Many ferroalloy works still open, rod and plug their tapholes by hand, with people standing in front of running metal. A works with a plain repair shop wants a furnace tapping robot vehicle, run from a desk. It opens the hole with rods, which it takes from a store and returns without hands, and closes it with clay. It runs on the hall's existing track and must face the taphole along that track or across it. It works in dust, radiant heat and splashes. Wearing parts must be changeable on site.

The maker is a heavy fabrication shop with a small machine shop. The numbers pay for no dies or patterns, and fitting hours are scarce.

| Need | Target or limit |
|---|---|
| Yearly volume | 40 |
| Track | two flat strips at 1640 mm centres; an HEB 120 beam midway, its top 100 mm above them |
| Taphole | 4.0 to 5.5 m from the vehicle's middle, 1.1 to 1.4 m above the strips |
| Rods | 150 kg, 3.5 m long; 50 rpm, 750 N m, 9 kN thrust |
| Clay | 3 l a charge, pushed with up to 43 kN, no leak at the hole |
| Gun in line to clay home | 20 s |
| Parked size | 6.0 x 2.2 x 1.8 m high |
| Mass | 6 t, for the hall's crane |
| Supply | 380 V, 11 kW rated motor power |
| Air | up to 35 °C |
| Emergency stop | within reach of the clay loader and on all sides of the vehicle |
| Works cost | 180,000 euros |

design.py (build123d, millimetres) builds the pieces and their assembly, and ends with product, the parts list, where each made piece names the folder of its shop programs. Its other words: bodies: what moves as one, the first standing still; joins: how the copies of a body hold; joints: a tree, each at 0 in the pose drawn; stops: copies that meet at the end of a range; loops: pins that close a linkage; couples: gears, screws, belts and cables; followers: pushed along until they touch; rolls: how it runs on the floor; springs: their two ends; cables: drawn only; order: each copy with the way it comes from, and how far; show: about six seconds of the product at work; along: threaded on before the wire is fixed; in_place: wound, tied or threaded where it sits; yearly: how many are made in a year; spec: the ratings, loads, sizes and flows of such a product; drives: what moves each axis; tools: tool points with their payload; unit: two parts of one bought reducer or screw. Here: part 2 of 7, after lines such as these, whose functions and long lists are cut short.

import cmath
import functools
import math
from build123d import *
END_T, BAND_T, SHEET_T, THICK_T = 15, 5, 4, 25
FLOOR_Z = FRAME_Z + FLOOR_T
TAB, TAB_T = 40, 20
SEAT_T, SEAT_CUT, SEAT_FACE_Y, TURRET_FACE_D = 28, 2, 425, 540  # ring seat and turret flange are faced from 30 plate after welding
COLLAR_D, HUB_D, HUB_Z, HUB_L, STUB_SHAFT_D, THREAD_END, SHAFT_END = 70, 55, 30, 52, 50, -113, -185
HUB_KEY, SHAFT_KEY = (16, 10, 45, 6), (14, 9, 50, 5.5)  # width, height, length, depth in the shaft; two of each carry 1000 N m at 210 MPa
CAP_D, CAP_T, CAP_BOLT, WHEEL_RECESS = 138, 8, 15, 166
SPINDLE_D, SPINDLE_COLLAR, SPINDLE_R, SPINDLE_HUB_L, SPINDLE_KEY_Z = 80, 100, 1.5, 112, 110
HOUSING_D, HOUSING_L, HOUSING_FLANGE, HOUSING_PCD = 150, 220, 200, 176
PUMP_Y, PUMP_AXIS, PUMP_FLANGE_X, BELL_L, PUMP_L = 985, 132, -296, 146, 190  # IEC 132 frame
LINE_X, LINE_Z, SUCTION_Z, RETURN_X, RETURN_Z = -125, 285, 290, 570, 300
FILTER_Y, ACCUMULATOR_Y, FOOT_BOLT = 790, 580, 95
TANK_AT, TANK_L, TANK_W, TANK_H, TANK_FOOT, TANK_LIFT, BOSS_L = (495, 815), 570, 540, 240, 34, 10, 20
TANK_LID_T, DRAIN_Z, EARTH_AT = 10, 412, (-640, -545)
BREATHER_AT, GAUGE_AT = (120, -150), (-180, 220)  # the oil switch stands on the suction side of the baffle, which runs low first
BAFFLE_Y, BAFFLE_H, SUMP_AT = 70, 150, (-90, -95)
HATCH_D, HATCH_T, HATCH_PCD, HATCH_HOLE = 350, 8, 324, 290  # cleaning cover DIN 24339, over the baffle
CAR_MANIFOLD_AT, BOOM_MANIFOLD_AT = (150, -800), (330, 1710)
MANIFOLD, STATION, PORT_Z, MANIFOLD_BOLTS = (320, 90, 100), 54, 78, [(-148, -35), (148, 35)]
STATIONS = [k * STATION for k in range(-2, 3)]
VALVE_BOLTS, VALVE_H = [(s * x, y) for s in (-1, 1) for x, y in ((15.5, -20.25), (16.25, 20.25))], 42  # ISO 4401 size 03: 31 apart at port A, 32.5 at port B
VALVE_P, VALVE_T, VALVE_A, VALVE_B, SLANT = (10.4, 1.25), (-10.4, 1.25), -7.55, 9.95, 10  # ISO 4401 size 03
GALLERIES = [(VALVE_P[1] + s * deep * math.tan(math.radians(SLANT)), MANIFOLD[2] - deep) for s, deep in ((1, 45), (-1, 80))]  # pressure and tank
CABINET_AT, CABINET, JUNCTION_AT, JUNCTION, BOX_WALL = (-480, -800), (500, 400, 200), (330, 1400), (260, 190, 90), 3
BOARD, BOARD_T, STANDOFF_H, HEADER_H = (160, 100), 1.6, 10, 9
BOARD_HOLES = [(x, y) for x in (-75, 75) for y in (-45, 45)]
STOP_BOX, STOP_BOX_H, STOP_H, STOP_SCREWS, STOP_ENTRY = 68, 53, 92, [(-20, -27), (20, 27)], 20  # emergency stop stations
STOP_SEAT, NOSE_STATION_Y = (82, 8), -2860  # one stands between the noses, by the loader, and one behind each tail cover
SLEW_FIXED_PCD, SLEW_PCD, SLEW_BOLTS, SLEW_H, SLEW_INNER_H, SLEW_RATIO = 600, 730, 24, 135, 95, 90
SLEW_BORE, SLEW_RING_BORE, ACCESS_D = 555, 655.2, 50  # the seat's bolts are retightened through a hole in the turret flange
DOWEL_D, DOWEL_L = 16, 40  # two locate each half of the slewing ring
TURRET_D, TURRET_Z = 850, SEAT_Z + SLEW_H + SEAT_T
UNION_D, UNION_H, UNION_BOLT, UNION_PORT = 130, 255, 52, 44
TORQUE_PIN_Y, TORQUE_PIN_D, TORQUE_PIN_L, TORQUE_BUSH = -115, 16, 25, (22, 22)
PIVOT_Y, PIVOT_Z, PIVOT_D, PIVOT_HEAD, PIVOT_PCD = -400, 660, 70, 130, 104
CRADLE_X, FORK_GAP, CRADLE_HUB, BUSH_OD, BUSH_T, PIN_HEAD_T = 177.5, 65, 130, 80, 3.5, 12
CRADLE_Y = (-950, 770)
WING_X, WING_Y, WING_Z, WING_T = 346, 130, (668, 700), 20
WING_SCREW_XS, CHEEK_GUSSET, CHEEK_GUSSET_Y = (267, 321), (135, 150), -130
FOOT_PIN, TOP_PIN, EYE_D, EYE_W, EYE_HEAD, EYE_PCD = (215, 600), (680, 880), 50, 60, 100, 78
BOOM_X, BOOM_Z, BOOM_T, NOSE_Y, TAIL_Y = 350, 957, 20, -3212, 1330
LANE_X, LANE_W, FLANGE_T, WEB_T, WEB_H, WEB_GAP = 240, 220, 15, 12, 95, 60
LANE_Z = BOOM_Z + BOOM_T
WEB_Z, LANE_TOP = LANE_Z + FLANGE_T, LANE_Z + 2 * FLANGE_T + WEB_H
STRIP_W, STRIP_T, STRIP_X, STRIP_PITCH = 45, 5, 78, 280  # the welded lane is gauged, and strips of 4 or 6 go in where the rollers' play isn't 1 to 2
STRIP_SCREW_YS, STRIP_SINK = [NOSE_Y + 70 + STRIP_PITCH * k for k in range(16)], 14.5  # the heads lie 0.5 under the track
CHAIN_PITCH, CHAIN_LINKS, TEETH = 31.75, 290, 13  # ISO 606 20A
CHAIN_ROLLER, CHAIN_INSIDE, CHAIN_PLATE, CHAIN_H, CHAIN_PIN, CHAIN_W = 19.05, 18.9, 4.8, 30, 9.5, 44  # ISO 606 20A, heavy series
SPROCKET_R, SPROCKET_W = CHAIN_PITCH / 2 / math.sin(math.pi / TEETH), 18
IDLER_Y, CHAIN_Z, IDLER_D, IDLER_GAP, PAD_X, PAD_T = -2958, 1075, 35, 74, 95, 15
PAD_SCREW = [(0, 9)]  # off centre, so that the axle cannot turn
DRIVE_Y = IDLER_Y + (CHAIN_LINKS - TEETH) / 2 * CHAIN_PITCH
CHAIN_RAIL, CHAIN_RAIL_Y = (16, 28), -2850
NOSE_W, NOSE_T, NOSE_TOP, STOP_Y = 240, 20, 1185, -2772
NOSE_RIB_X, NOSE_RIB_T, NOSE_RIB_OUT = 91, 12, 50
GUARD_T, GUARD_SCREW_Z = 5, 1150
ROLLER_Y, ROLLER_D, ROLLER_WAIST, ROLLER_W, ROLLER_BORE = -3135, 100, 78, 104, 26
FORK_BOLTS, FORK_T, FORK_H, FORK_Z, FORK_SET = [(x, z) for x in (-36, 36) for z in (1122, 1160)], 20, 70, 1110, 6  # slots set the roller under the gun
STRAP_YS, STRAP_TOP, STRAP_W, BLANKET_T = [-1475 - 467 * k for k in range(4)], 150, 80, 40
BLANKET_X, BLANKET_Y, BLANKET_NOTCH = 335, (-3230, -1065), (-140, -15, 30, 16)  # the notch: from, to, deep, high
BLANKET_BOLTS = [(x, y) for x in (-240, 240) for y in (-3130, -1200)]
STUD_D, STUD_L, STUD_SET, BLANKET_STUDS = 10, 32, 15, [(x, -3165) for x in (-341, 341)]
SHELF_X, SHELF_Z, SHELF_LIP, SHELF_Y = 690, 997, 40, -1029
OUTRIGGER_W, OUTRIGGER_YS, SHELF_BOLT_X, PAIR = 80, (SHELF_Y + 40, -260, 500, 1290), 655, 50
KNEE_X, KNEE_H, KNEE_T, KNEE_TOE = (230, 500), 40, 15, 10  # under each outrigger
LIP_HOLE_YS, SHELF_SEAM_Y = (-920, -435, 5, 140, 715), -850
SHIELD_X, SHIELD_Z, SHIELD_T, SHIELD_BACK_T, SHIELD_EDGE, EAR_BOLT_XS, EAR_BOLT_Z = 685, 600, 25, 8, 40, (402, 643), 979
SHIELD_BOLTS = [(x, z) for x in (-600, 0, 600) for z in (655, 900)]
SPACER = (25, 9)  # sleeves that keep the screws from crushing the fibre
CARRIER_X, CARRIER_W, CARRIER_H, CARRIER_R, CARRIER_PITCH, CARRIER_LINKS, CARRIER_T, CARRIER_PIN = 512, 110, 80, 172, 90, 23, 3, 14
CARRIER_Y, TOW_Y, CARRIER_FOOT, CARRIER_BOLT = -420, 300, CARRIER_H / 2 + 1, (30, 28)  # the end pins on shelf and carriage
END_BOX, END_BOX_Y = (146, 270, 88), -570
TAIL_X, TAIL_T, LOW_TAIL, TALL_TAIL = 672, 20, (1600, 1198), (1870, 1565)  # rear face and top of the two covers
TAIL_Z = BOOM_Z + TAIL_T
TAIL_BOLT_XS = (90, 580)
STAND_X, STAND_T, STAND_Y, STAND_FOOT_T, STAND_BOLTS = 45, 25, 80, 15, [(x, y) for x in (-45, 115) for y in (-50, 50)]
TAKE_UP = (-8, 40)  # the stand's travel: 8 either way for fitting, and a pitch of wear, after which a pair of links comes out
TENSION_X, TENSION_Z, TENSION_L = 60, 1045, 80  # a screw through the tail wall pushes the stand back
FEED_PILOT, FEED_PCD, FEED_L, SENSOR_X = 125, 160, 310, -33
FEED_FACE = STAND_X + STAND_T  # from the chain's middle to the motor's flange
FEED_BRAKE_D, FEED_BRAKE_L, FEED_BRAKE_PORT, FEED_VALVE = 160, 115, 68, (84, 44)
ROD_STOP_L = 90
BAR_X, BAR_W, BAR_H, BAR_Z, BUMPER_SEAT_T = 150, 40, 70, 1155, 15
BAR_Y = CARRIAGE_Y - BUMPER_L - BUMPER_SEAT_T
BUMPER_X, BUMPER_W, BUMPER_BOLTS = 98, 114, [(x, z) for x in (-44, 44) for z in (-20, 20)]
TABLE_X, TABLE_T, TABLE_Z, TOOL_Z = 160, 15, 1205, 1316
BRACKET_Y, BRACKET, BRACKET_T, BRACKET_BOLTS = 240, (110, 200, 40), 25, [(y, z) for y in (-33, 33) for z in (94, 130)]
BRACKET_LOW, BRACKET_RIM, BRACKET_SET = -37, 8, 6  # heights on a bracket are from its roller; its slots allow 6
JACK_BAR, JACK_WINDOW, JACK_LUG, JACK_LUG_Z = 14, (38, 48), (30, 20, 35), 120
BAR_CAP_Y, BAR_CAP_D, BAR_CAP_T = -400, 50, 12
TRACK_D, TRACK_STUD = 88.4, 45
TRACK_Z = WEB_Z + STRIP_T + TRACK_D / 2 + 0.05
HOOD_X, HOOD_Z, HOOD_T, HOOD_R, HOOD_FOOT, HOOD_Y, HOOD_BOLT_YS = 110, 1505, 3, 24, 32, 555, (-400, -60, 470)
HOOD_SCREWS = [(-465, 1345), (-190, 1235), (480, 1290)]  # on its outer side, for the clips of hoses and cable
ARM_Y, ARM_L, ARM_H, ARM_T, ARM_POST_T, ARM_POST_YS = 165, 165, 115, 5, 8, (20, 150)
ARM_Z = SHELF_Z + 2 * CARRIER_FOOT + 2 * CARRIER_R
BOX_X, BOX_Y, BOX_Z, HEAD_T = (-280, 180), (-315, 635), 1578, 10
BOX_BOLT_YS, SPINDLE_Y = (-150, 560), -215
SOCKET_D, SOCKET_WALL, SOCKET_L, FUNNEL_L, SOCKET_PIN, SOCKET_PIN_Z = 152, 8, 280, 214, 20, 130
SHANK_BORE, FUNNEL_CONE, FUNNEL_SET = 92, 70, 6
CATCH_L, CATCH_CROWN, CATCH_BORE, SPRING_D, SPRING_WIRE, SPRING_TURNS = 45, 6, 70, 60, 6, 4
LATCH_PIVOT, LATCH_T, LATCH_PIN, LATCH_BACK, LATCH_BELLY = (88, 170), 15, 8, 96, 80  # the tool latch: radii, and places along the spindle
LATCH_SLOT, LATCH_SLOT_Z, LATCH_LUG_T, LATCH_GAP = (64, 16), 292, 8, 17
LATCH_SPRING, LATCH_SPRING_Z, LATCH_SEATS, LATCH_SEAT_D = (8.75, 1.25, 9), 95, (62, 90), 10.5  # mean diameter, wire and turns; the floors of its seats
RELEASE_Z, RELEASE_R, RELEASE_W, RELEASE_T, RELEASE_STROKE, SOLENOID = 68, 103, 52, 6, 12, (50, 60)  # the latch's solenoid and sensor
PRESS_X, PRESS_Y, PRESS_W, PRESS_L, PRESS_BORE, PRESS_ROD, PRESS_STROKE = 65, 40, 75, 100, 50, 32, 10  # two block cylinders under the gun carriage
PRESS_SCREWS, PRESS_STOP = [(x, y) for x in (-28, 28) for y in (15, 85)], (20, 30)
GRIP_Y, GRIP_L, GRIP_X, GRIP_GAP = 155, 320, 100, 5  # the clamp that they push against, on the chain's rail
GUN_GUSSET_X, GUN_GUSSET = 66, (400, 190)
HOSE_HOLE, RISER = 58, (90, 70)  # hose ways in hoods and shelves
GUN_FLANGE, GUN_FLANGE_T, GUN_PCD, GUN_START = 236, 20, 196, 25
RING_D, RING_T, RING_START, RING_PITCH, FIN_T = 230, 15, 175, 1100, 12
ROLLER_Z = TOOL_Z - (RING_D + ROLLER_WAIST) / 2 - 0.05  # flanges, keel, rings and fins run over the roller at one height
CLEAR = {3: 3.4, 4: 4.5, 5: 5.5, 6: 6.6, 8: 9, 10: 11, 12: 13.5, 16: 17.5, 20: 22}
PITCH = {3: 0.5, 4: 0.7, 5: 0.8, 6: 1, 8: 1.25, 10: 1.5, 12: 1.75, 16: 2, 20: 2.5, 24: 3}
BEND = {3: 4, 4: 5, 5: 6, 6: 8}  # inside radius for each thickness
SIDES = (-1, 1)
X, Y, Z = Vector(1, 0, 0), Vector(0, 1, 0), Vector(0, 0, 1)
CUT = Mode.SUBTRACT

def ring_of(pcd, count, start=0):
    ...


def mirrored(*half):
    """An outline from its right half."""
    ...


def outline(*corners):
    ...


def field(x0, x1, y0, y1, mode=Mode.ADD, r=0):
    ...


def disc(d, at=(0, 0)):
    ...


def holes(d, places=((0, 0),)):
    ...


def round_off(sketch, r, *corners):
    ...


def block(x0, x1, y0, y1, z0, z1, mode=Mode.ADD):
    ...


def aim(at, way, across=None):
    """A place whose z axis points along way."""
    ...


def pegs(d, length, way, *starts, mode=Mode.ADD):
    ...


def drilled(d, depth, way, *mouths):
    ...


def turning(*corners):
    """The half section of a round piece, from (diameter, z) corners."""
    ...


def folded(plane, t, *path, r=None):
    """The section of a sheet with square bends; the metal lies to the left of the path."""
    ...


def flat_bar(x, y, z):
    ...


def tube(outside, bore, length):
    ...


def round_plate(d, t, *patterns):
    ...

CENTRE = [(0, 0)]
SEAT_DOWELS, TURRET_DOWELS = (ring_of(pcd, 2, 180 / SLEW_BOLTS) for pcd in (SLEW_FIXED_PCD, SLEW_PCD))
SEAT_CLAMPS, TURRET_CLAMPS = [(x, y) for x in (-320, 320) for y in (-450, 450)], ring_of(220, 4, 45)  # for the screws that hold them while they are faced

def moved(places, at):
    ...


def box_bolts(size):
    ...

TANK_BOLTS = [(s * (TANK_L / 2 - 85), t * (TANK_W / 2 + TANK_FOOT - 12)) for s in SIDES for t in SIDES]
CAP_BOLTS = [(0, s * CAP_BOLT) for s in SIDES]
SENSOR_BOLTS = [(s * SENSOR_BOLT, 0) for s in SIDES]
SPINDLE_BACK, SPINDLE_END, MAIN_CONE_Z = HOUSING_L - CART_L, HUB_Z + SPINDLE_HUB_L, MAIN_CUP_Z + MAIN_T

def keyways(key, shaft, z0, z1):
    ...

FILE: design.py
# ---- oil tank and manifold

TANK_BOSSES = {"suction": (33, 50), "return": (22, 40)}  # thread, outside
DRAINS = [(PUMP_Y, DRAIN_Z), (ACCUMULATOR_Y, LINE_Z)]  # from the pump's case and the relief valve


def make_tank_shell():
    with BuildPart() as shell:
        extrude(folded(Plane.XZ, SHEET_T, (-TANK_L / 2, TANK_H), (-TANK_L / 2, TANK_LIFT), (TANK_L / 2, TANK_LIFT), (TANK_L / 2, TANK_H)), TANK_W / 2 - SHEET_T, both=True)
        drilled(28, SHEET_T, X, (-TANK_L / 2, PUMP_Y - TANK_AT[1], SUCTION_Z - FLOOR_Z))
        drilled(18, SHEET_T, X, *((-TANK_L / 2, y - TANK_AT[1], z - FLOOR_Z) for y, z in DRAINS))
        drilled(18, SHEET_T, Z, (*SUMP_AT, TANK_LIFT))
    return shell.part


def make_tank_end(port=False):
    with BuildPart() as end:
        extrude(folded(Plane.YZ, SHEET_T, (0, TANK_H), (0, 0), (TANK_FOOT + SHEET_T, 0)), TANK_L / 2 + 4, both=True)
        drilled(CLEAR[8], SHEET_T, Z, *((x, y - TANK_W / 2 + SHEET_T, 0) for x, y in TANK_BOLTS if y > 0))
        if port:
            drilled(18, SHEET_T, Y, (TANK_AT[0] - RETURN_X, 0, RETURN_Z - FLOOR_Z))
    return end.part


def make_tank_front():
    return make_tank_end(port=True)


def make_tank_baffle():  # a weir between return and suction; its clipped corners let both sides drain
    side = TANK_L / 2 - SHEET_T
    with BuildPart() as baffle:
        with BuildSketch(Plane.XZ):
            outline(*mirrored((side - 25, 0), (side, 25), (side, BAFFLE_H)))
        extrude(amount=SHEET_T / 2, both=True)
    return baffle.part


HATCH_BOLTS = ring_of(HATCH_PCD, 6)


def make_tank_lid():
    with BuildPart() as lid:
        with BuildSketch():
            RectangleRounded(TANK_L + 8, TANK_W + 8, 4)
            holes(20, [BREATHER_AT, GAUGE_AT])
            holes(HATCH_HOLE, [(0, BAFFLE_Y)])
            holes(10, moved(HATCH_BOLTS, (0, BAFFLE_Y)))
        extrude(amount=TANK_LID_T)
    return lid.part


def tank_boss(thread, outside):
    with BuildPart() as boss:
        revolve(turning((thread, 0), (outside, 0), (outside, BOSS_L - 1), (outside - 2, BOSS_L), (thread, BOSS_L)), Axis.Z)
    return boss.part


def make_suction_boss():
    return tank_boss(*TANK_BOSSES["suction"])


def make_return_boss():
    return tank_boss(*TANK_BOSSES["return"])


def manifold_holes():
    """Mouth, direction, diameter, depth and, for a tapped one, pitch."""
    length, width, top = MANIFOLD
    rows = [((x, y, top), -Z, CLEAR[8], top, 0) for x, y in MANIFOLD_BOLTS]
    for s in SIDES:
        for y, z in GALLERIES:
            rows += [((s * length / 2, y, z), X * -s, 14, length / 2 + 2, 0), ((s * length / 2, y, z), X * -s, 22, 15, 1.5)]
    for x in STATIONS:
        for s, y in ((-1, VALVE_A), (1, VALVE_B)):
            rows += [((x, s * width / 2, PORT_Z), Y * -s, *step) for step in ((8, width / 2 - abs(y) + 4, 0), (18, 15, 1.5))]
            rows.append(((x, y, top), -Z, 7.5, top - PORT_Z, 0))
        for port, (y, z) in zip((VALVE_P, VALVE_T), GALLERIES):
            way = Vector(0, y - port[1], z - top)
            rows.append((tuple(Vector(x + port[0], port[1], top) - way.normalized()), way.normalized(), 7, way.length + 1, 0))
        rows += [((x + u, v, top), -Z, 5, 10, PITCH[5]) for u, v in VALVE_BOLTS]
    return rows


def make_manifold():
    with BuildPart() as manifold:
        Box(*MANIFOLD, align=(Align.CENTER, Align.CENTER, Align.MIN))
        for mouth, way, d, depth, _ in manifold_holes():
            drilled(d, depth, way, mouth)
    return manifold.part


def make_driver_board():  # the bare board: its parts come with its layout
    with BuildPart() as board:
        with BuildSketch():
            Rectangle(*BOARD)
            holes(3.2, BOARD_HOLES)
        extrude(amount=BOARD_T)
    return board.part


# ---- turret

CHEEK_XS = [s * CRADLE_X + t * (FORK_GAP + THICK_T) / 2 for s in SIDES for t in SIDES]
CHEEK_OUT, CHEEK_IN = CRADLE_X + FORK_GAP / 2 + THICK_T, CRADLE_X - FORK_GAP / 2 - THICK_T
LUG_X = (EYE_W + 1 + THICK_T) / 2
PIVOT_BOLTS, EYE_BOLTS = ring_of(PIVOT_PCD, 3, 90), ring_of(EYE_PCD, 2)


ACCESS_AT = (SLEW_FIXED_PCD / 2, 0)


def make_turret_flange(faced=True):
    with BuildPart() as flange:
        with BuildSketch(Plane.XY.offset(-SEAT_CUT)):
            disc(TURRET_D)
            holes(CLEAR[16], ring_of(SLEW_PCD, SLEW_BOLTS))
            holes(DOWEL_D - 0.02, TURRET_DOWELS)
            holes(UNION_D + 16)
            holes(12, [(0, TORQUE_PIN_Y)])
            holes(ACCESS_D, [ACCESS_AT])
            holes(CLEAR[6], TURRET_CLAMPS)
        extrude(amount=SEAT_T + SEAT_CUT)
        if faced:
            revolve(turning((TURRET_FACE_D, 0), (TURRET_D, 0), (TURRET_D, -SEAT_CUT), (TURRET_FACE_D, -SEAT_CUT)), Axis.Z, mode=CUT)
    return flange.part


def make_cheek():
    foot = TURRET_Z - PIVOT_Z
    with BuildPart() as cheek:
        with BuildSketch(Plane.YZ) as face:
            outline((65, foot), (WING_Y + WING_T - PIVOT_Y, foot), (WING_Y + WING_T - PIVOT_Y, WING_Z[1] - PIVOT_Z), (-85, 90), (-85, -45))
            round_off(face, 70, (-85, 90), (-85, -45))
            holes(PIVOT_D)
            holes(10, PIVOT_BOLTS)
        extrude(amount=THICK_T / 2, both=True)
    return cheek.part


WING_SLOPE = (WING_Z[1] - WING_Z[0]) / (WING_X - CHEEK_OUT)
WING_SCREWS, WING_UP = [(x, 0, WING_Z[0] + (WING_X - x) * WING_SLOPE) for x in WING_SCREW_XS], Vector(WING_SLOPE, 0, 1).normalized()


def make_turret_wing():
    with BuildPart() as wing:
        with BuildSketch(Plane.XZ):
            outline((CHEEK_OUT, TURRET_Z), (WING_X, TURRET_Z), (WING_X, WING_Z[0]), (CHEEK_OUT, WING_Z[1]))
        extrude(amount=WING_T / 2, both=True)
        drilled(8, 16, -WING_UP, *WING_SCREWS)
    return wing.part


def make_cheek_gusset():
    length, height = CHEEK_GUSSET
    with BuildPart() as gusset:
        with BuildSketch(Plane.XZ):
            outline((10, 0), (length, 0), (length, 5), (5, height), (0, height), (0, 10))
        extrude(amount=FIN_T / 2, both=True)
    return gusset.part


def make_turret_web():
    with BuildPart() as web:
        with BuildSketch(Plane.XZ):
            field(-CHEEK_IN, CHEEK_IN, TURRET_Z, WING_Z[0])
        extrude(amount=WING_T / 2, both=True)
    return web.part


def cylinder_lug(foot, back, front):
    with BuildPart() as lug:
        with BuildSketch(Plane.YZ) as face:
            outline((-back, -foot), (front, -foot), (55, 58), (-55, 58))
            round_off(face, 45, (55, 58), (-55, 58))
            holes(EYE_D)
            holes(10, EYE_BOLTS)
        extrude(amount=THICK_T / 2, both=True)
    return lug.part


def make_turret_lug():
    return cylinder_lug(FOOT_PIN[1] - TURRET_Z, 100, 110)


def make_boom_lug():
    return cylinder_lug(BOOM_Z - TOP_PIN[1], 110, 110)


def flanged_pin(d, length, head, rows):
    d -= 0.05  # running fit f7
    with BuildPart() as pin:
        revolve(turning((0, PIN_HEAD_T), (head - 2, PIN_HEAD_T), (head, PIN_HEAD_T - 1), (head, 0), (d, 0), (d, 3 - length), (d - 3, -length), (0, -length)), Axis.Z)
        for mouth, way, size, depth, _ in rows:
            drilled(size, depth, way, mouth)
    return pin.part


def head_holes(bolts):
    return [((x, y, PIN_HEAD_T), -Z, CLEAR[10], PIN_HEAD_T, 0) for x, y in bolts]


def pivot_pin_holes():
    """Bolt holes, and a grease way from the nipple to the gap between the two bushes."""
    top, middle = (0, 0, PIN_HEAD_T), THICK_T + FORK_GAP / 2
    return [*head_holes(PIVOT_BOLTS), (top, -Z, 6, PIN_HEAD_T + middle + 4, 0), (top, -Z, 8, 10, 1), ((PIVOT_D / 2, 0, -middle), -X, 5, PIVOT_D / 2, 0)]


def make_pivot_pin():
    return flanged_pin(PIVOT_D, FORK_GAP + 2 * THICK_T + 3, PIVOT_HEAD, pivot_pin_holes())


def make_cylinder_pin():
    return flanged_pin(EYE_D, 2 * LUG_X + THICK_T + 3, EYE_HEAD, head_holes(EYE_BOLTS))


# ---- boom: drawn level, x from the middle of the boom or of a lane

HUB_W = FORK_GAP - 2 * BUSH_T - 1
WEB_X = (WEB_GAP + WEB_T) / 2
NOSE_FACE = NOSE_Y - NOSE_T


def make_boom_plate():
    with BuildPart() as plate:
        with BuildSketch():
            field(-BOOM_X, BOOM_X, NOSE_FACE - 6, TAIL_Y)
            for k in range(5):  # lightening windows between the lanes
                field(-100, 100, -3050 + 700 * k, -2480 + 700 * k, CUT, 50)
            holes(8, BLANKET_BOLTS)
        extrude(amount=BOOM_T)
        drilled(STUD_D, STUD_SET, Z, *BLANKET_STUDS)
    return plate.part


def make_cradle():
    top = BOOM_Z - PIVOT_Z
    with BuildPart() as cradle:
        with BuildSketch(Plane.YZ) as face:
            outline((CRADLE_Y[0] - PIVOT_Y, top), (CRADLE_Y[0] - PIVOT_Y, top - 30), (-45, -90), (330, -90), (CRADLE_Y[1] - PIVOT_Y, top - 15), (CRADLE_Y[1] - PIVOT_Y, top))
            round_off(face, 90, (-45, -90), (330, -90))
            holes(CRADLE_HUB + 0.4)
            field(150, 480, 60, 220, CUT, 60)
            holes(EYE_HEAD + 12, [(TOP_PIN[0] - PIVOT_Y, TOP_PIN[1] - PIVOT_Z)])  # lets the cylinder's pin in
        extrude(amount=THICK_T / 2, both=True)
    return cradle.part


def make_cradle_hub(bore=BUSH_OD):
    end, lead = HUB_W / 2, (BUSH_OD + 2 - bore) / 2
    with BuildPart() as hub:
        revolve(turning((BUSH_OD + 2, -end), (CRADLE_HUB - 2, -end), (CRADLE_HUB, 1 - end), (CRADLE_HUB, end - 1), (CRADLE_HUB - 2, end), (BUSH_OD + 2, end),
                        (bore, end - lead), (bore, lead - end)), Axis.Z)
    return hub.part


def make_pivot_bush():
    seat, bore = BUSH_OD + 0.09, PIVOT_D + 0.1  # pressing it in closes the bore to size
    with BuildPart() as bush:
        revolve(turning((PIVOT_D + 2, BUSH_T), (100, BUSH_T), (100, 0), (seat, 0), (seat, -25), (seat - 2, -26), (PIVOT_D + 2, -26), (bore, -25), (bore, BUSH_T - 1)), Axis.Z)
    return bush.part


STRIP_SCREWS = [(s * STRIP_X, y) for s in SIDES for y in STRIP_SCREW_YS]


def make_lane_foot():  # its screw holes are drilled through the clamped wear strips, once it is welded to boom plate and webs
    with BuildPart() as foot:
        with BuildSketch():
            field(2 - LANE_W / 2, LANE_W / 2 - 2, NOSE_Y, TAIL_Y)
            holes(6, STRIP_SCREWS)
        extrude(amount=FLANGE_T)
    return foot.part


def make_lane_web():
    with BuildPart() as web:
        with BuildSketch(Plane.YZ):
            field(NOSE_Y, TAIL_Y, WEB_Z, WEB_Z + WEB_H)
            field(IDLER_Y - IDLER_GAP / 2 + 2, IDLER_Y + IDLER_GAP / 2 - 2, CHAIN_Z - 10, CHAIN_Z + 42, r=8)
            holes(IDLER_D + 0.3, [(IDLER_Y, CHAIN_Z)])
        extrude(amount=WEB_T / 2, both=True)
    return web.part


def lane_top(y0, y1, slot):
    with BuildPart() as top:
        with BuildSketch():
            field(-LANE_W / 2, LANE_W / 2, y0, y1)
            field(-26, 26, IDLER_Y - slot, IDLER_Y + slot, CUT, 8)  # the chain turns here
        extrude(amount=-FLANGE_T)
    return top.part


def make_lane_top():
    return lane_top(IDLER_Y + IDLER_GAP / 2, TAIL_Y, 95)


def make_nose_top():
    return lane_top(NOSE_Y, IDLER_Y - IDLER_GAP / 2, 95)


def make_wear_strip():
    with BuildPart() as strip:
        block(-STRIP_W / 2, STRIP_W / 2, NOSE_Y + 10, TAIL_Y - 10, 0, STRIP_T)
        with Locations(*((0, y, STRIP_T) for y in STRIP_SCREW_YS)):
            CounterSinkHole(CLEAR[6] / 2, STRIP_SINK / 2, STRIP_T, 90)
    return strip.part


def make_chain_rail():
    return flat_bar(CHAIN_RAIL[0], TAIL_Y - CHAIN_RAIL_Y, CHAIN_RAIL[1])


def nose_wall(foot, bolts=(), chain=False):
    side = NOSE_W / 2
    with BuildPart() as wall:
        with BuildSketch(Plane.XZ):
            outline(*mirrored((side, foot), (side, NOSE_TOP - 7), (side - 7, NOSE_TOP)))
            if bolts:
                with Locations(*bolts):
                    SlotCenterToCenter(FORK_SET, CLEAR[12] + 1, rotation=90, mode=CUT)
            if chain:
                field(-28, 28, foot - 20, CHAIN_Z + SPROCKET_R + 22, CUT, 8)
        extrude(amount=NOSE_T / 2, both=True)
        for s in SIDES:
            drilled(6, 16, X * -s, (s * side, 0, GUARD_SCREW_Z))
    return wall.part


def make_gun_nose():
    return nose_wall(LANE_Z, FORK_BOLTS)


def make_rod_nose():
    return nose_wall(LANE_Z)


def make_nose_stop():
    return nose_wall(LANE_TOP, chain=True)


def make_nose_rib():
    with BuildPart() as rib:
        with BuildSketch(Plane.YZ):
            outline((0, LANE_Z + 1), (-16, LANE_Z + 1), (-NOSE_RIB_OUT, LANE_Z + 38), (-NOSE_RIB_OUT, NOSE_TOP - 38), (-16, NOSE_TOP - 3), (0, NOSE_TOP - 3))
        extrude(amount=NOSE_RIB_T / 2, both=True)
    return rib.part


def make_nose_shelf():
    return flat_bar(2 * NOSE_RIB_X - NOSE_RIB_T, NOSE_RIB_OUT, NOSE_RIB_T)

NOSE_SHELF_ZS = (1086, 1018, 1134)  # one in the gun's nose, two in the other


def make_nose_prop():
    return flat_bar(NOSE_RIB_T, NOSE_RIB_OUT / 2, NOSE_SHELF_ZS[0] - NOSE_RIB_T / 2 - LANE_Z - 1)


def make_nose_tie():
    return flat_bar(2 * LANE_X - NOSE_W, NOSE_T, 70)


def make_stop_seat():
    with BuildPart() as seat:
        with BuildSketch():
            Rectangle(2 * LANE_X - LANE_W, STOP_SEAT[0])
            holes(STOP_ENTRY)
            holes(4, STOP_SCREWS)
        extrude(amount=-STOP_SEAT[1])
    return seat.part


def make_stop_ledge():
    with BuildPart() as ledge:
        with BuildSketch() as face:
            Rectangle(STOP_SEAT[0], STOP_SEAT[0])
            fillet(face.vertices().group_by(Axis.Y)[-1], 10)
            holes(STOP_ENTRY)
            holes(4, STOP_SCREWS)
        extrude(amount=-STOP_SEAT[1])
    return ledge.part


def make_nose_guard(window=False):
    side, top = NOSE_W / 2 + GUARD_T, NOSE_TOP + GUARD_T
    with BuildPart() as guard:
        extrude(folded(Plane.XZ.offset(-STOP_Y), GUARD_T, (side, LANE_TOP + 3), (side, top), (-side, top), (-side, LANE_TOP + 3)), STOP_Y - NOSE_FACE)
        if window:
            with BuildSketch(Plane.XY.offset(NOSE_TOP)):
                field(-ROLLER_W / 2 - 5, ROLLER_W / 2 + 5, ROLLER_Y - 58, ROLLER_Y + 66, r=4)
            extrude(amount=GUARD_T, mode=CUT)
        with Locations(*(aim((s * side, y, GUARD_SCREW_Z), X * s) for s in SIDES for y in GUARD_SCREW_YS)):
            if window:
                CounterSinkHole(CLEAR[6] / 2, 13.5 / 2, GUARD_T, 90)
            else:
                Hole(CLEAR[6] / 2, GUARD_T)
    return guard.part


GUARD_SCREW_YS = (NOSE_Y - NOSE_T / 2, STOP_Y - NOSE_T / 2)


def make_gun_guard():
    return make_nose_guard(window=True)


FORK_IN = ROLLER_W / 2 + 3


def make_roller_fork():
    front = NOSE_Y - ROLLER_Y
    with BuildPart() as fork:
        with BuildSketch(Plane.XY.offset(FORK_Z - ROLLER_Z)):
            field(-FORK_IN - FORK_T, FORK_IN + FORK_T, front, 30)
            field(-FORK_IN, FORK_IN, front + FORK_T, 60, CUT, 6.5)
        extrude(amount=FORK_H)
        drilled(20, FORK_T, X, (-FORK_IN - FORK_T, 0, 0))
        drilled(16, FORK_T, -X, (FORK_IN + FORK_T, 0, 0))
        drilled(12, FORK_T, Y, *((x, front, z - ROLLER_Z) for x, z in FORK_BOLTS))
    return fork.part


def make_support_roller():
    end, seat = ROLLER_W / 2, ROLLER_BORE - 0.04  # the bushes are pressed in
    flank = [(ROLLER_WAIST, 12), (ROLLER_WAIST + 7, 31), (ROLLER_D - 2, end - 2), (ROLLER_D - 2, end - 1), (ROLLER_D - 4, end), (ROLLER_BORE + 2, end), (seat, end - 1)]
    with BuildPart() as roller:
        revolve(turning(*flank, *((d, -z) for d, z in flank[::-1])), Axis.Z)
    return roller.part


def make_idler_axle():
    with BuildPart() as axle:
        revolve(turning((0, -PAD_X), (IDLER_D - 2, -PAD_X), (IDLER_D, 1 - PAD_X), (IDLER_D, PAD_X - 1), (IDLER_D - 2, PAD_X), (0, PAD_X)), Axis.Z)
        for s in SIDES:
            drilled(10, 22, Z * -s, (*PAD_SCREW[0], s * PAD_X))
    return axle.part


def make_idler_sleeve():
    return tube(45, IDLER_D + 1, PAD_X - WEB_GAP / 2 - WEB_T)


def make_idler_pad():
    with BuildPart() as pad:
        with BuildSketch():
            disc(46)
            field(-23, 23, 0, 26)
            holes(CLEAR[10], PAD_SCREW)
        extrude(amount=PAD_T)
    return pad.part


STRAP_Z = BOOM_Z - BLANKET_T - SHEET_T


def make_blanket_strap():
    with BuildPart() as strap:
        extrude(folded(Plane.XZ, SHEET_T, (-BOOM_X, BOOM_Z), (-BOOM_X, STRAP_Z), (BOOM_X, STRAP_Z), (BOOM_X, BOOM_Z)), STRAP_TOP / 2, both=True)
        with BuildSketch(Plane.YZ):
            outline(*mirrored((STRAP_W / 2, STRAP_Z), (STRAP_W / 2, STRAP_Z + 12), (STRAP_TOP / 2, BOOM_Z)))
        extrude(amount=BOOM_X, both=True, mode=Mode.INTERSECT)
    return strap.part


def make_blanket_stud():  # keeps the mat's front end in line
    with BuildPart() as stud:
        pegs(STUD_D, STUD_L, -Z, (0, 0, STUD_SET))
    return stud.part


def make_blanket():
    with BuildPart() as mat:
        with BuildSketch():
            field(-BLANKET_X, BLANKET_X, *BLANKET_Y)
            holes(SPACER[0] + 1, BLANKET_BOLTS)
        extrude(amount=-BLANKET_T)
        block(*BLANKET_NOTCH[:2], BLANKET_Y[0], BLANKET_Y[0] + BLANKET_NOTCH[2], -BLANKET_T, BLANKET_NOTCH[3] - BLANKET_T, CUT)
    return mat.part


def make_shield_washer():
    return round_plate(60, 2, (CLEAR[8], CENTRE))


def make_heat_shield():
    with BuildPart() as board:
        with BuildSketch(Plane.XZ):
            field(-SHIELD_X, SHIELD_X, SHIELD_Z, BOOM_Z - 1)
            holes(SPACER[0] + 1, SHIELD_BOLTS)
        extrude(amount=SHIELD_T)
    return board.part


EAR_BOLTS = [(s * x, EAR_BOLT_Z) for s in SIDES for x in EAR_BOLT_XS]


def make_shield_back():
    with BuildPart() as back:
        with BuildSketch(Plane.XZ):
            field(-SHELF_X - 1, SHELF_X + 1, SHIELD_Z, SHELF_Z)
            field(-BOOM_X - 2, BOOM_X + 2, BOOM_Z - 1, SHELF_Z, CUT)
            holes(8, SHIELD_BOLTS)
            holes(CLEAR[8], EAR_BOLTS)
        extrude(amount=SHIELD_BACK_T)
    return back.part


def make_shield_edge():
    return flat_bar(SHIELD_BACK_T, SHIELD_EDGE, SHELF_Z - SHIELD_Z)


OUTRIGGER_Z, OUTRIGGER_END = SHELF_Z - SHEET_T, SHELF_X - 10


def make_outrigger():
    with BuildPart() as arm:
        block(BOOM_X, OUTRIGGER_END, -OUTRIGGER_W / 2, OUTRIGGER_W / 2, OUTRIGGER_Z - THICK_T, OUTRIGGER_Z)
        drilled(8, THICK_T, -Z, *((SHELF_BOLT_X + 10, s * PAIR / 2, OUTRIGGER_Z) for s in SIDES))
        for s in SIDES:
            drilled(8, 18, Y * -s, *((x, s * OUTRIGGER_W / 2, EAR_BOLT_Z) for x in EAR_BOLT_XS))
    return arm.part


def make_outrigger_knee():  # reaches under the boom plate and the lane's foot; its sloped step clears the outrigger's own weld
    (heel, toe), seat, low = KNEE_X, OUTRIGGER_Z - THICK_T, BOOM_Z - KNEE_H
    with BuildPart() as plate:
        with BuildSketch(Plane.XZ):
            outline((heel, BOOM_Z), (heel, BOOM_Z - KNEE_TOE), (BOOM_X - 20, low), (BOOM_X + 20, low), (toe, seat - KNEE_TOE), (toe, seat),
                    (BOOM_X + seat - BOOM_Z, seat), (BOOM_X, BOOM_Z))
        extrude(amount=KNEE_T / 2, both=True)
    return plate.part


SHELF_BOLTS = [(SHELF_BOLT_X + 10, OUTRIGGER_YS[k] + s * PAIR / 2) for k in (1, 3) for s in SIDES]
CARRIER_BOLTS = [(s * CARRIER_BOLT[0], -CARRIER_BOLT[1]) for s in SIDES]
RISER_Y = CARRIER_Y - 100


def shelf_length(front, rear):
    extrude(folded(Plane.XZ.offset(-rear), SHEET_T, (SHELF_X, SHELF_Z - SHELF_LIP), (SHELF_X, SHELF_Z), (BOOM_X + 1, SHELF_Z)), rear - front)
    drilled(CLEAR[8], SHEET_T, -X, *((SHELF_X, y + s * PAIR / 2, SHELF_Z - 27) for y in LIP_HOLE_YS if front < y < rear for s in SIDES))


def make_right_shelf():
    with BuildPart() as shelf:
        shelf_length(SHELF_SEAM_Y, TAIL_Y - 1)
        with BuildSketch(Plane.XY.offset(OUTRIGGER_Z)):
            with Locations((CARRIER_X, RISER_Y)):
                RectangleRounded(*RISER, 15)
        extrude(amount=SHEET_T, mode=CUT)
        drilled(CLEAR[8], SHEET_T, -Z, *((x, y, SHELF_Z) for x, y in [*SHELF_BOLTS, *moved(CARRIER_BOLTS, (CARRIER_X, CARRIER_Y))]))
    return shelf.part


def make_left_shelf():
    with BuildPart() as shelf:
        add(make_right_shelf())
        mirror(about=Plane.YZ, mode=Mode.REPLACE)
    return shelf.part


def make_right_shelf_end():  # is butted to the shelf, and lies on the front outrigger
    with BuildPart() as end:
        shelf_length(SHELF_Y, SHELF_SEAM_Y)
    return end.part


def make_left_shelf_end():
    with BuildPart() as end:
        add(make_right_shelf_end())
        mirror(about=Plane.YZ, mode=Mode.REPLACE)
    return end.part


def arch(plane, t, x0, x1, z0, z1):
    return folded(plane, t, (x1, z0), (x1, z1), (x0, z1), (x0, z0))


def end_wall(t, x0, x1, z0, z1, r, bolts=(), opening=None):
    """The plate that closes the end of a folded cover."""
    with BuildPart() as wall:
        with BuildSketch(Plane.XZ) as face:
            field(x0, x1, z0, z1)
            round_off(face, r, (x0, z1), (x1, z1))
            if bolts:
                holes(CLEAR[10], bolts)
            if opening:
                holes(opening[0], [(0, TOOL_Z)])
                field(-opening[1] / 2, opening[1] / 2, z0, TOOL_Z, CUT)
        extrude(amount=t / 2, both=True)
    return wall.part


def make_end_box():
    with BuildPart() as box:
        extrude(arch(Plane.XZ, HOOD_T, -END_BOX[0] / 2, END_BOX[0] / 2, 0, END_BOX[2]), HOOD_T - END_BOX[1])
        with BuildSketch(Plane.XY.offset(END_BOX[2])):
            field(-CARRIER_W / 2 - 6, CARRIER_W / 2 + 6, CARRIER_Y - END_BOX_Y - 10, END_BOX[1] + 20, r=6)  # room for the rising drag chain
        extrude(amount=-HOOD_T, mode=CUT)
    return box.part


def make_end_box_wall():
    return end_wall(HOOD_T, -END_BOX[0] / 2, END_BOX[0] / 2, 0, END_BOX[2], BEND[HOOD_T] + HOOD_T)


# ---- tail

TAIL_BACK = TAIL_Y + TAIL_T
LOW_X, TALL_X = (-TAIL_X, -2), (2, TAIL_X)
RISER_X = LANE_X + FEED_FACE + FEED_L - FEED_VALVE[1] / 2  # where the feed motors' hoses come through the floor
STAND_SLOTS = [(s * (LANE_X + x), DRIVE_Y + y + sum(TAKE_UP) / 2) for s in SIDES for x, y in STAND_BOLTS]  # the bolts are tightened from below, in the open


def make_tail_floor():
    with BuildPart() as floor:
        with BuildSketch():
            outline((-TAIL_X, TAIL_Y), (TAIL_X, TAIL_Y), (TAIL_X, TALL_TAIL[0]), (0, TALL_TAIL[0]), (0, LOW_TAIL[0]), (-TAIL_X, LOW_TAIL[0]))
            for s in SIDES:  # hose ways
                field(s * (RISER_X - 30), s * (RISER_X + 30), DRIVE_Y - 45, DRIVE_Y + 45 + TAKE_UP[1], CUT, 20)
                field(BOOM_MANIFOLD_AT[0] - 135, BOOM_MANIFOLD_AT[0] + 135, BOOM_MANIFOLD_AT[1] + s * 100, BOOM_MANIFOLD_AT[1] + s * 146, CUT, 14)
                field(s * 20, s * 130, DRIVE_Y - 30, DRIVE_Y + 90, CUT, 20)
            field(BOOM_MANIFOLD_AT[0] - 275, BOOM_MANIFOLD_AT[0] - 190, BOOM_MANIFOLD_AT[1] - 45, BOOM_MANIFOLD_AT[1] + 45, CUT, 20)
            holes(8, moved(MANIFOLD_BOLTS, BOOM_MANIFOLD_AT))
            with Locations(*STAND_SLOTS):
                SlotCenterToCenter(TAKE_UP[1] - TAKE_UP[0], CLEAR[16], rotation=90, mode=CUT)
        extrude(amount=TAIL_T)
    return floor.part


def make_tail_wall():
    with BuildPart() as wall:
        with BuildSketch(Plane.XZ) as face:
            outline((-TAIL_X, TAIL_Z), (TAIL_X, TAIL_Z), (TAIL_X, TALL_TAIL[1]), (TALL_X[0], TALL_TAIL[1]), (TALL_X[0], LOW_TAIL[1]), (-TAIL_X, LOW_TAIL[1]))
            round_off(face, 7, (TAIL_X, TALL_TAIL[1]), (TALL_X[0], TALL_TAIL[1]), (-TAIL_X, LOW_TAIL[1]))
            for s in SIDES:
                field(s * LANE_X - 28, s * LANE_X + 28, BOOM_Z, CHAIN_Z + SPROCKET_R + 24, CUT, 4)
            holes(8, moved(box_bolts(JUNCTION), JUNCTION_AT))
            holes(12, [(s * (LANE_X + TENSION_X), TENSION_Z) for s in SIDES])
        extrude(amount=-TAIL_T)
    return wall.part


def tail_cover(xs, size):
    with BuildPart() as cover:
        extrude(arch(Plane.XZ.offset(-TAIL_BACK - 1), HOOD_T, *xs, TAIL_Z, size[1]), TAIL_BACK + 1 + HOOD_T - size[0])
        drilled(CLEAR[10], HOOD_T, -Z, *((math.copysign(x, xs[0]), TAIL_BACK + TAB / 2, size[1]) for x in TAIL_BOLT_XS))
    return cover.part


def make_low_tail_cover():
    return tail_cover(LOW_X, LOW_TAIL)


def make_tall_tail_cover():
    return tail_cover(TALL_X, TALL_TAIL)


def make_low_tail_end():
    return end_wall(HOOD_T, *LOW_X, TAIL_Z, LOW_TAIL[1], 7, [(-x, TAIL_Z + TAB / 2) for x in TAIL_BOLT_XS])


def make_tall_tail_end():
    return end_wall(HOOD_T, *TALL_X, TAIL_Z, TALL_TAIL[1], 7, [(x, TAIL_Z + TAB / 2) for x in TAIL_BOLT_XS])


def make_rod_stop():
    return flat_bar(60, ROD_STOP_L, 60)


FEED_BOLTS = ring_of(FEED_PCD, 4, 45)
FOOT_Z = TAIL_Z + STAND_FOOT_T
BRACKET_FOOT = [(SENSOR_X - 40, s * 20) for s in SIDES]


def make_stand_foot():
    with BuildPart() as foot:
        with BuildSketch():
            field(SENSOR_X - 60, 140, 5 - STAND_Y, STAND_Y - 5, r=5)
            holes(16, STAND_BOLTS)
            holes(8, BRACKET_FOOT)
        extrude(amount=STAND_FOOT_T)
    return foot.part


def make_stand_upright():
    with BuildPart() as upright:
        with BuildSketch(Plane.YZ) as face:
            field(-STAND_Y, STAND_Y, FOOT_Z - CHAIN_Z, 85)
            round_off(face, 20, (-STAND_Y, 85), (STAND_Y, 85))
            holes(FEED_PILOT)
            holes(CLEAR[12], FEED_BOLTS)
        extrude(amount=STAND_T)
    return upright.part


def make_sensor_bracket():
    with BuildPart() as bracket:
        extrude(folded(Plane.XZ, BAND_T, (-55, FOOT_Z - CHAIN_Z), (0, FOOT_Z - CHAIN_Z), (0, 35)), 35, both=True)
        drilled(29, BAND_T, -X, (0, 0, 0))
        drilled(4, BAND_T, -X, *((0, y, 0) for y, _ in SENSOR_BOLTS))
        drilled(CLEAR[8], BAND_T, Z, *((x - SENSOR_X, y, FOOT_Z - CHAIN_Z) for x, y in BRACKET_FOOT))
    return bracket.part


def make_shaft_washer():
    return round_plate(56, 6, (CLEAR[12], CENTRE))


# ---- carriages: y from the carriage's middle

def make_carriage_bar():
    with BuildPart() as bar:
        Box(BAR_W, 2 * BAR_Y, BAR_H)
        drilled(12, BAR_W, -X, *((BAR_W / 2, s * BRACKET_Y + y, TRACK_Z + z - BAR_Z) for s in SIDES for y, z in BRACKET_BOLTS))
        drilled(12, BAR_W, -X, (BAR_W / 2, BAR_CAP_Y, 0))
    return bar.part


def make_bar_cap():  # covers the seat of a lifting eye
    return round_plate(BAR_CAP_D, BAR_CAP_T, (CLEAR[12], CENTRE))


def make_bumper_seat():
    with BuildPart() as seat:
        with BuildSketch():
            Rectangle(BUMPER_W, BAR_H)
            holes(8, BUMPER_BOLTS)
        extrude(amount=-BUMPER_SEAT_T)
    return seat.part


HOOD_BOLTS = [(s * (HOOD_X + HOOD_FOOT / 2 + 3), y) for s in SIDES for y in HOOD_BOLT_YS]
JACKS = [(s * (BAR_X + BRACKET[2] / 2), t * BRACKET_Y) for s in SIDES for t in SIDES]


def make_carriage_table(lock=False):
    with BuildPart() as table:
        with BuildSketch():
            Rectangle(2 * TABLE_X, 2 * BAR_Y)
            holes(8, HOOD_BOLTS)
            with Locations(*JACKS):
                Rectangle(BRACKET[2], BRACKET[0] + 4, mode=CUT)
            if lock:
                holes(CLEAR[10], [at for s in SIDES for at in moved(PRESS_SCREWS, (s * PRESS_X, PRESS_Y))])
                holes(40, [(0, GRIP_Y + (GRIP_L + PRESS_STROKE) / 2), *((s * PRESS_X, PRESS_Y + PRESS_L / 2) for s in SIDES)])  # hose ways
        extrude(amount=-TABLE_T)
    return table.part


def make_gun_table():
    return make_carriage_table(lock=True)


def make_press_stop():
    return flat_bar(PRESS_W, *PRESS_STOP)


BRACKET_TOP = BRACKET_LOW + BRACKET[1]
WINDOW_TOP = BRACKET_TOP - JACK_BAR


def make_roller_bracket():  # a jack screw, captive in its top bar, levels the tool under its own weight; four bolts then clamp it
    width, _, deep = BRACKET
    with BuildPart() as bracket:
        block(-width / 2, width / 2, BRACKET_LOW, BRACKET_TOP, 0, deep)
        with BuildSketch(Plane.XY.offset(BRACKET_T)):
            field(BRACKET_RIM - width / 2, width / 2 - BRACKET_RIM, BRACKET_LOW - 20, WINDOW_TOP, r=11)
        extrude(amount=deep, mode=CUT)
        with BuildSketch():
            disc(TRACK_STUD)
            field(-JACK_WINDOW[0] / 2, JACK_WINDOW[0] / 2, WINDOW_TOP - JACK_WINDOW[1], WINDOW_TOP, r=7)
            with Locations(*BRACKET_BOLTS):
                SlotCenterToCenter(BRACKET_SET, CLEAR[12], rotation=90)
        extrude(amount=BRACKET_T, mode=CUT)
        drilled(CLEAR[12], JACK_BAR, -Y, (0, BRACKET_TOP, deep / 2))
    return bracket.part


def make_jack_lug():
    width, height, length = JACK_LUG
    with BuildPart() as lug:
        block(-width / 2, width / 2, -height / 2, height / 2, 0, length)
        drilled(12, height, -Y, (0, height / 2, BRACKET[2] / 2))
    return lug.part


def make_chain_anchor():
    """A comb that sits between six rollers of the chain's upper run; the rail under them keeps them in it."""
    pitch_line = CHAIN_Z + SPROCKET_R
    with BuildPart() as anchor:
        with BuildSketch(Plane.YZ):
            field(-3.5 * CHAIN_PITCH, 3.5 * CHAIN_PITCH, pitch_line - 8, TABLE_Z - TABLE_T)
            with Locations(*(((k - 2.5) * CHAIN_PITCH, pitch_line - 10) for k in range(6))):
                SlotCenterToCenter(20, CHAIN_ROLLER + 0.1, rotation=90, mode=CUT)
            for s in SIDES:
                field(s * (3.5 * CHAIN_PITCH - 10), s * 4 * CHAIN_PITCH, pitch_line - 8, pitch_line + CHAIN_H / 2, CUT)
        extrude(amount=CHAIN_RAIL[0] / 2, both=True)
    return anchor.part


def make_carrier_arm(length):
    with BuildPart() as arm:
        extrude(folded(Plane.YZ, ARM_T, (ARM_L, ARM_T), (0, ARM_T), (0, ARM_T - ARM_H)), length / 2, both=True)
        fillet(arm.edges().filter_by(Axis.Y).group_by(Axis.Z)[0].sort_by(Axis.X)[-1 if length > 0 else 0], 12)
        drilled(CLEAR[8], ARM_T, Z, *((math.copysign(abs(length) / 2 - 64, length) + x, TOW_Y - ARM_Y + y, 0) for x, y in CARRIER_BOLTS))
    return arm.part


ARM_END = CARRIER_X - LANE_X + 64
GUN_ARM_X, ROD_ARM_X = HOOD_X, BOX_X[1]


def make_gun_arm():
    return make_carrier_arm(GUN_ARM_X - ARM_END)


def make_rod_arm():
    return make_carrier_arm(ARM_END - ROD_ARM_X)


def arm_post(foot, width):
    with BuildPart() as post:
        with BuildSketch(Plane.XZ):
            outline((0, foot), (width / 3, foot), (width, ARM_Z - ARM_H), (width, ARM_Z), (0, ARM_Z))
        extrude(amount=ARM_POST_T / 2, both=True)
    return post.part


def make_gun_arm_post():
    return arm_post(TABLE_Z + 12, 85)


def make_rod_arm_post():
    return arm_post(TABLE_Z + 40, 30)


HOOD_FRONT = THICK_T - BAR_Y
ARM_HOLE = (ARM_Y + 56, ARM_Z - CARRIER_FOOT)
GUN_BOLTS = ring_of(GUN_PCD, 8, 22.5)


def make_gun_bulkhead():
    foot = TABLE_Z - TOOL_Z
    with BuildPart() as wall:
        with BuildSketch():
            outline(*mirrored((BAR_X, foot), (BAR_X, -12), (100, -12)))
            disc(GUN_FLANGE)
            field(-BAR_X, BAR_X, foot - 20, foot, CUT)
            holes(112)
            holes(CLEAR[16], GUN_BOLTS)
        extrude(amount=-THICK_T)
    return wall.part


def knee(length, height):
    with BuildPart() as plate:
        with BuildSketch(Plane.YZ):
            outline((0, 0), (length, 0), (length, 15), (15, height), (0, height))
        extrude(amount=FIN_T / 2, both=True)
    return plate.part


def make_gun_gusset():
    return knee(*GUN_GUSSET)


def make_gun_hood():
    t, foot = HOOD_T, HOOD_X + HOOD_FOOT
    with BuildPart() as hood:
        with BuildSketch(Plane.XZ.offset(-HOOD_FRONT - t - 1)) as section:
            outline(*mirrored((foot, TABLE_Z), (foot, TABLE_Z + t), (HOOD_X, TABLE_Z + t), (HOOD_X, HOOD_Z)))
            field(t - HOOD_X, HOOD_X - t, TABLE_Z, HOOD_Z - t, CUT)
            for s in SIDES:
                round_off(section, HOOD_R + t, (s * HOOD_X, HOOD_Z))
                round_off(section, HOOD_R, (s * (HOOD_X - t), HOOD_Z - t))
                round_off(section, BEND[t], (s * HOOD_X, TABLE_Z + t))
                round_off(section, BEND[t] + t, (s * (HOOD_X - t), TABLE_Z))
        extrude(amount=HOOD_FRONT + 2 * t + 1 - HOOD_Y)
        drilled(CLEAR[8], t, Z, *((x, y, TABLE_Z) for x, y in HOOD_BOLTS))
        drilled(HOSE_HOLE, t, X, (-HOOD_X, *ARM_HOLE))
        drilled(CLEAR[8], t, X, *((-HOOD_X, y, z) for y, z in HOOD_SCREWS))
    return hood.part


def make_gun_hood_front():
    return end_wall(HOOD_T, -HOOD_X, HOOD_X, TOOL_Z + 60, HOOD_Z, HOOD_R + HOOD_T, opening=(GUN_FLANGE - 8, 2))


def make_gun_hood_end():  # stands out as a rim
    return end_wall(HOOD_T, -HOOD_X - 4, HOOD_X + 4, TABLE_Z + 8, HOOD_Z + 4, HOOD_R + HOOD_T + 4)


HEAD_Z = TABLE_Z + HEAD_T
RELEASE_Y, RELEASE_SCREWS = SPINDLE_Y - RELEASE_Z, [(RELEASE_R + 35, HEAD_Z - TOOL_Z + RELEASE_T, s * 14) for s in SIDES]


def make_head_plate():
    with BuildPart() as plate:
        with BuildSketch():
            field(*BOX_X, *BOX_Y)
            field(-110, 110, 180, 440, CUT, 30)
            with Locations(*JACKS):
                RectangleRounded(36, 32, 6, mode=CUT)  # over the jack screws
            holes(8, [(x, RELEASE_Y + z) for x, _, z in RELEASE_SCREWS])
        extrude(amount=HEAD_T)
    return plate.part


def make_spindle_stand():
    foot = HEAD_Z - TOOL_Z
    with BuildPart() as stand:
        with BuildSketch() as face:
            outline(*mirrored((150, foot), (100, 100)))
            round_off(face, 40, (100, 100), (-100, 100))
            holes(HOUSING_D)
            holes(12, ring_of(HOUSING_PCD, 6))
        extrude(amount=-THICK_T)
    return stand.part


def make_spindle_gusset():
    return knee(180, 130)


def make_rod_hood():
    with BuildPart() as hood:
        extrude(arch(Plane.XZ.offset(-BOX_Y[0] - HOOD_T), HOOD_T, *BOX_X, HEAD_Z, BOX_Z), BOX_Y[0] + 2 * HOOD_T - BOX_Y[1])
        drilled(CLEAR[10], BOX_X[1] - BOX_X[0], X, *((BOX_X[0], y, HEAD_Z + TAB / 2) for y in BOX_BOLT_YS))
        drilled(HOSE_HOLE, HOOD_T, -X, (BOX_X[1], *ARM_HOLE))
    return hood.part


def make_rod_hood_front():
    return end_wall(HOOD_T, *BOX_X, HEAD_Z, BOX_Z, 7, opening=(2 * LATCH_BACK + 8, 2 * LATCH_BACK + 8))


def make_rod_hood_end():
    return end_wall(HOOD_T, *BOX_X, HEAD_Z, BOX_Z, 7)


SOCKET_BORE = SOCKET_D - 2 * SOCKET_WALL
SLEEVE_Z = SPINDLE_END - 32


def make_socket_hub():
    with BuildPart() as hub:
        revolve(turning((SPINDLE_D + 4, HUB_Z), (SOCKET_D - 2, HUB_Z), (SOCKET_D, HUB_Z + 1), (SOCKET_D, SLEEVE_Z), (SOCKET_BORE - 0.4, SLEEVE_Z),
                        (SOCKET_BORE - 0.4, SPINDLE_END - 2), (SOCKET_BORE - 4, SPINDLE_END),
                        (SPINDLE_D + 2, SPINDLE_END), (SPINDLE_D, SPINDLE_END - 1), (SPINDLE_D, HUB_Z + 2)), Axis.Z)
        keyways(HUB_KEY, SPINDLE_D, HUB_Z, SPINDLE_END)
        drilled(LATCH_SEAT_D, SOCKET_D / 2 - LATCH_SEATS[0], -X, (SOCKET_D / 2, 0, LATCH_SPRING_Z))
    return hub.part


def latch_slot(start):
    with BuildSketch(Plane.YZ) as slot:
        with Locations((0, LATCH_SLOT_Z - start)):
            SlotOverall(*LATCH_SLOT, rotation=90)
    return slot.sketch


def make_socket_sleeve():
    with BuildPart() as sleeve:
        add(tube(SOCKET_D, SOCKET_BORE, SOCKET_L))
        for s in SIDES:
            drilled(SOCKET_PIN, 12, X * -s, (s * SOCKET_D / 2, 0, SOCKET_PIN_Z))
        extrude(latch_slot(SLEEVE_Z), SOCKET_D, mode=CUT)
    return sleeve.part


FUNNEL_Z = SOCKET_L - FUNNEL_L - FUNNEL_SET


def make_socket_funnel():
    """Leads the tool's shank in and carries it on a long land, so that the cross pin is only sheared."""
    outside = SOCKET_BORE - 0.4
    with BuildPart() as funnel:
        revolve(turning((SHANK_BORE, 1), (SHANK_BORE + 2, 0), (outside - 2, 0), (outside, 1), (outside, FUNNEL_L), (SOCKET_BORE - 8, FUNNEL_L),
                        (SHANK_BORE, FUNNEL_L - FUNNEL_CONE)), Axis.Z)
        drilled(SOCKET_PIN, SOCKET_D, X, (-SOCKET_D / 2, 0, SOCKET_PIN_Z - FUNNEL_Z))
        extrude(latch_slot(SLEEVE_Z + FUNNEL_Z), SOCKET_D, mode=CUT)
    return funnel.part


def make_socket_cap():
    return round_plate(SHANK_BORE - 2, CAP_T, (CLEAR[10], CAP_BOLTS))


CATCH_Z, SPRING_Z = SLEEVE_Z + SOCKET_PIN_Z - SOCKET_PIN / 2, SPINDLE_END + CAP_T
CATCH_TRAVEL, SPRING_L = CATCH_Z - CATCH_L - SPRING_Z, CATCH_Z - CATCH_CROWN - SPRING_Z

def make_catch_plunger():
    """Takes up the end play of the tool's shank, and passes the feed's thrust to the cap when it is home."""
    d = SHANK_BORE - 0.3
    with BuildPart() as cup:
        revolve(turning((20, 0), (d - 2, 0), (d, -1), (d, 1 - CATCH_L), (d - 2, -CATCH_L), (CATCH_BORE + 2, -CATCH_L), (CATCH_BORE, 1 - CATCH_L),
                        (CATCH_BORE, -CATCH_CROWN), (20, -CATCH_CROWN)), Axis.Z)
    return cup.part


def coil_spring(d, wire_d, turns, length):  # without its closed end coils
    height = length - wire_d
    with BuildPart() as spring:
        with BuildLine():
            coil = Helix(height / turns, height, d / 2, center=(0, 0, wire_d / 2))
        with BuildSketch(Plane(coil @ 0, z_dir=coil % 0)):
            Circle(wire_d / 2)
        sweep(is_frenet=True)
    return spring.part


def make_catch_spring():
    return coil_spring(SPRING_D, SPRING_WIRE, SPRING_TURNS, SPRING_L)


def make_latch_spring():
    return coil_spring(*LATCH_SPRING, LATCH_SEATS[1] - LATCH_SEATS[0])
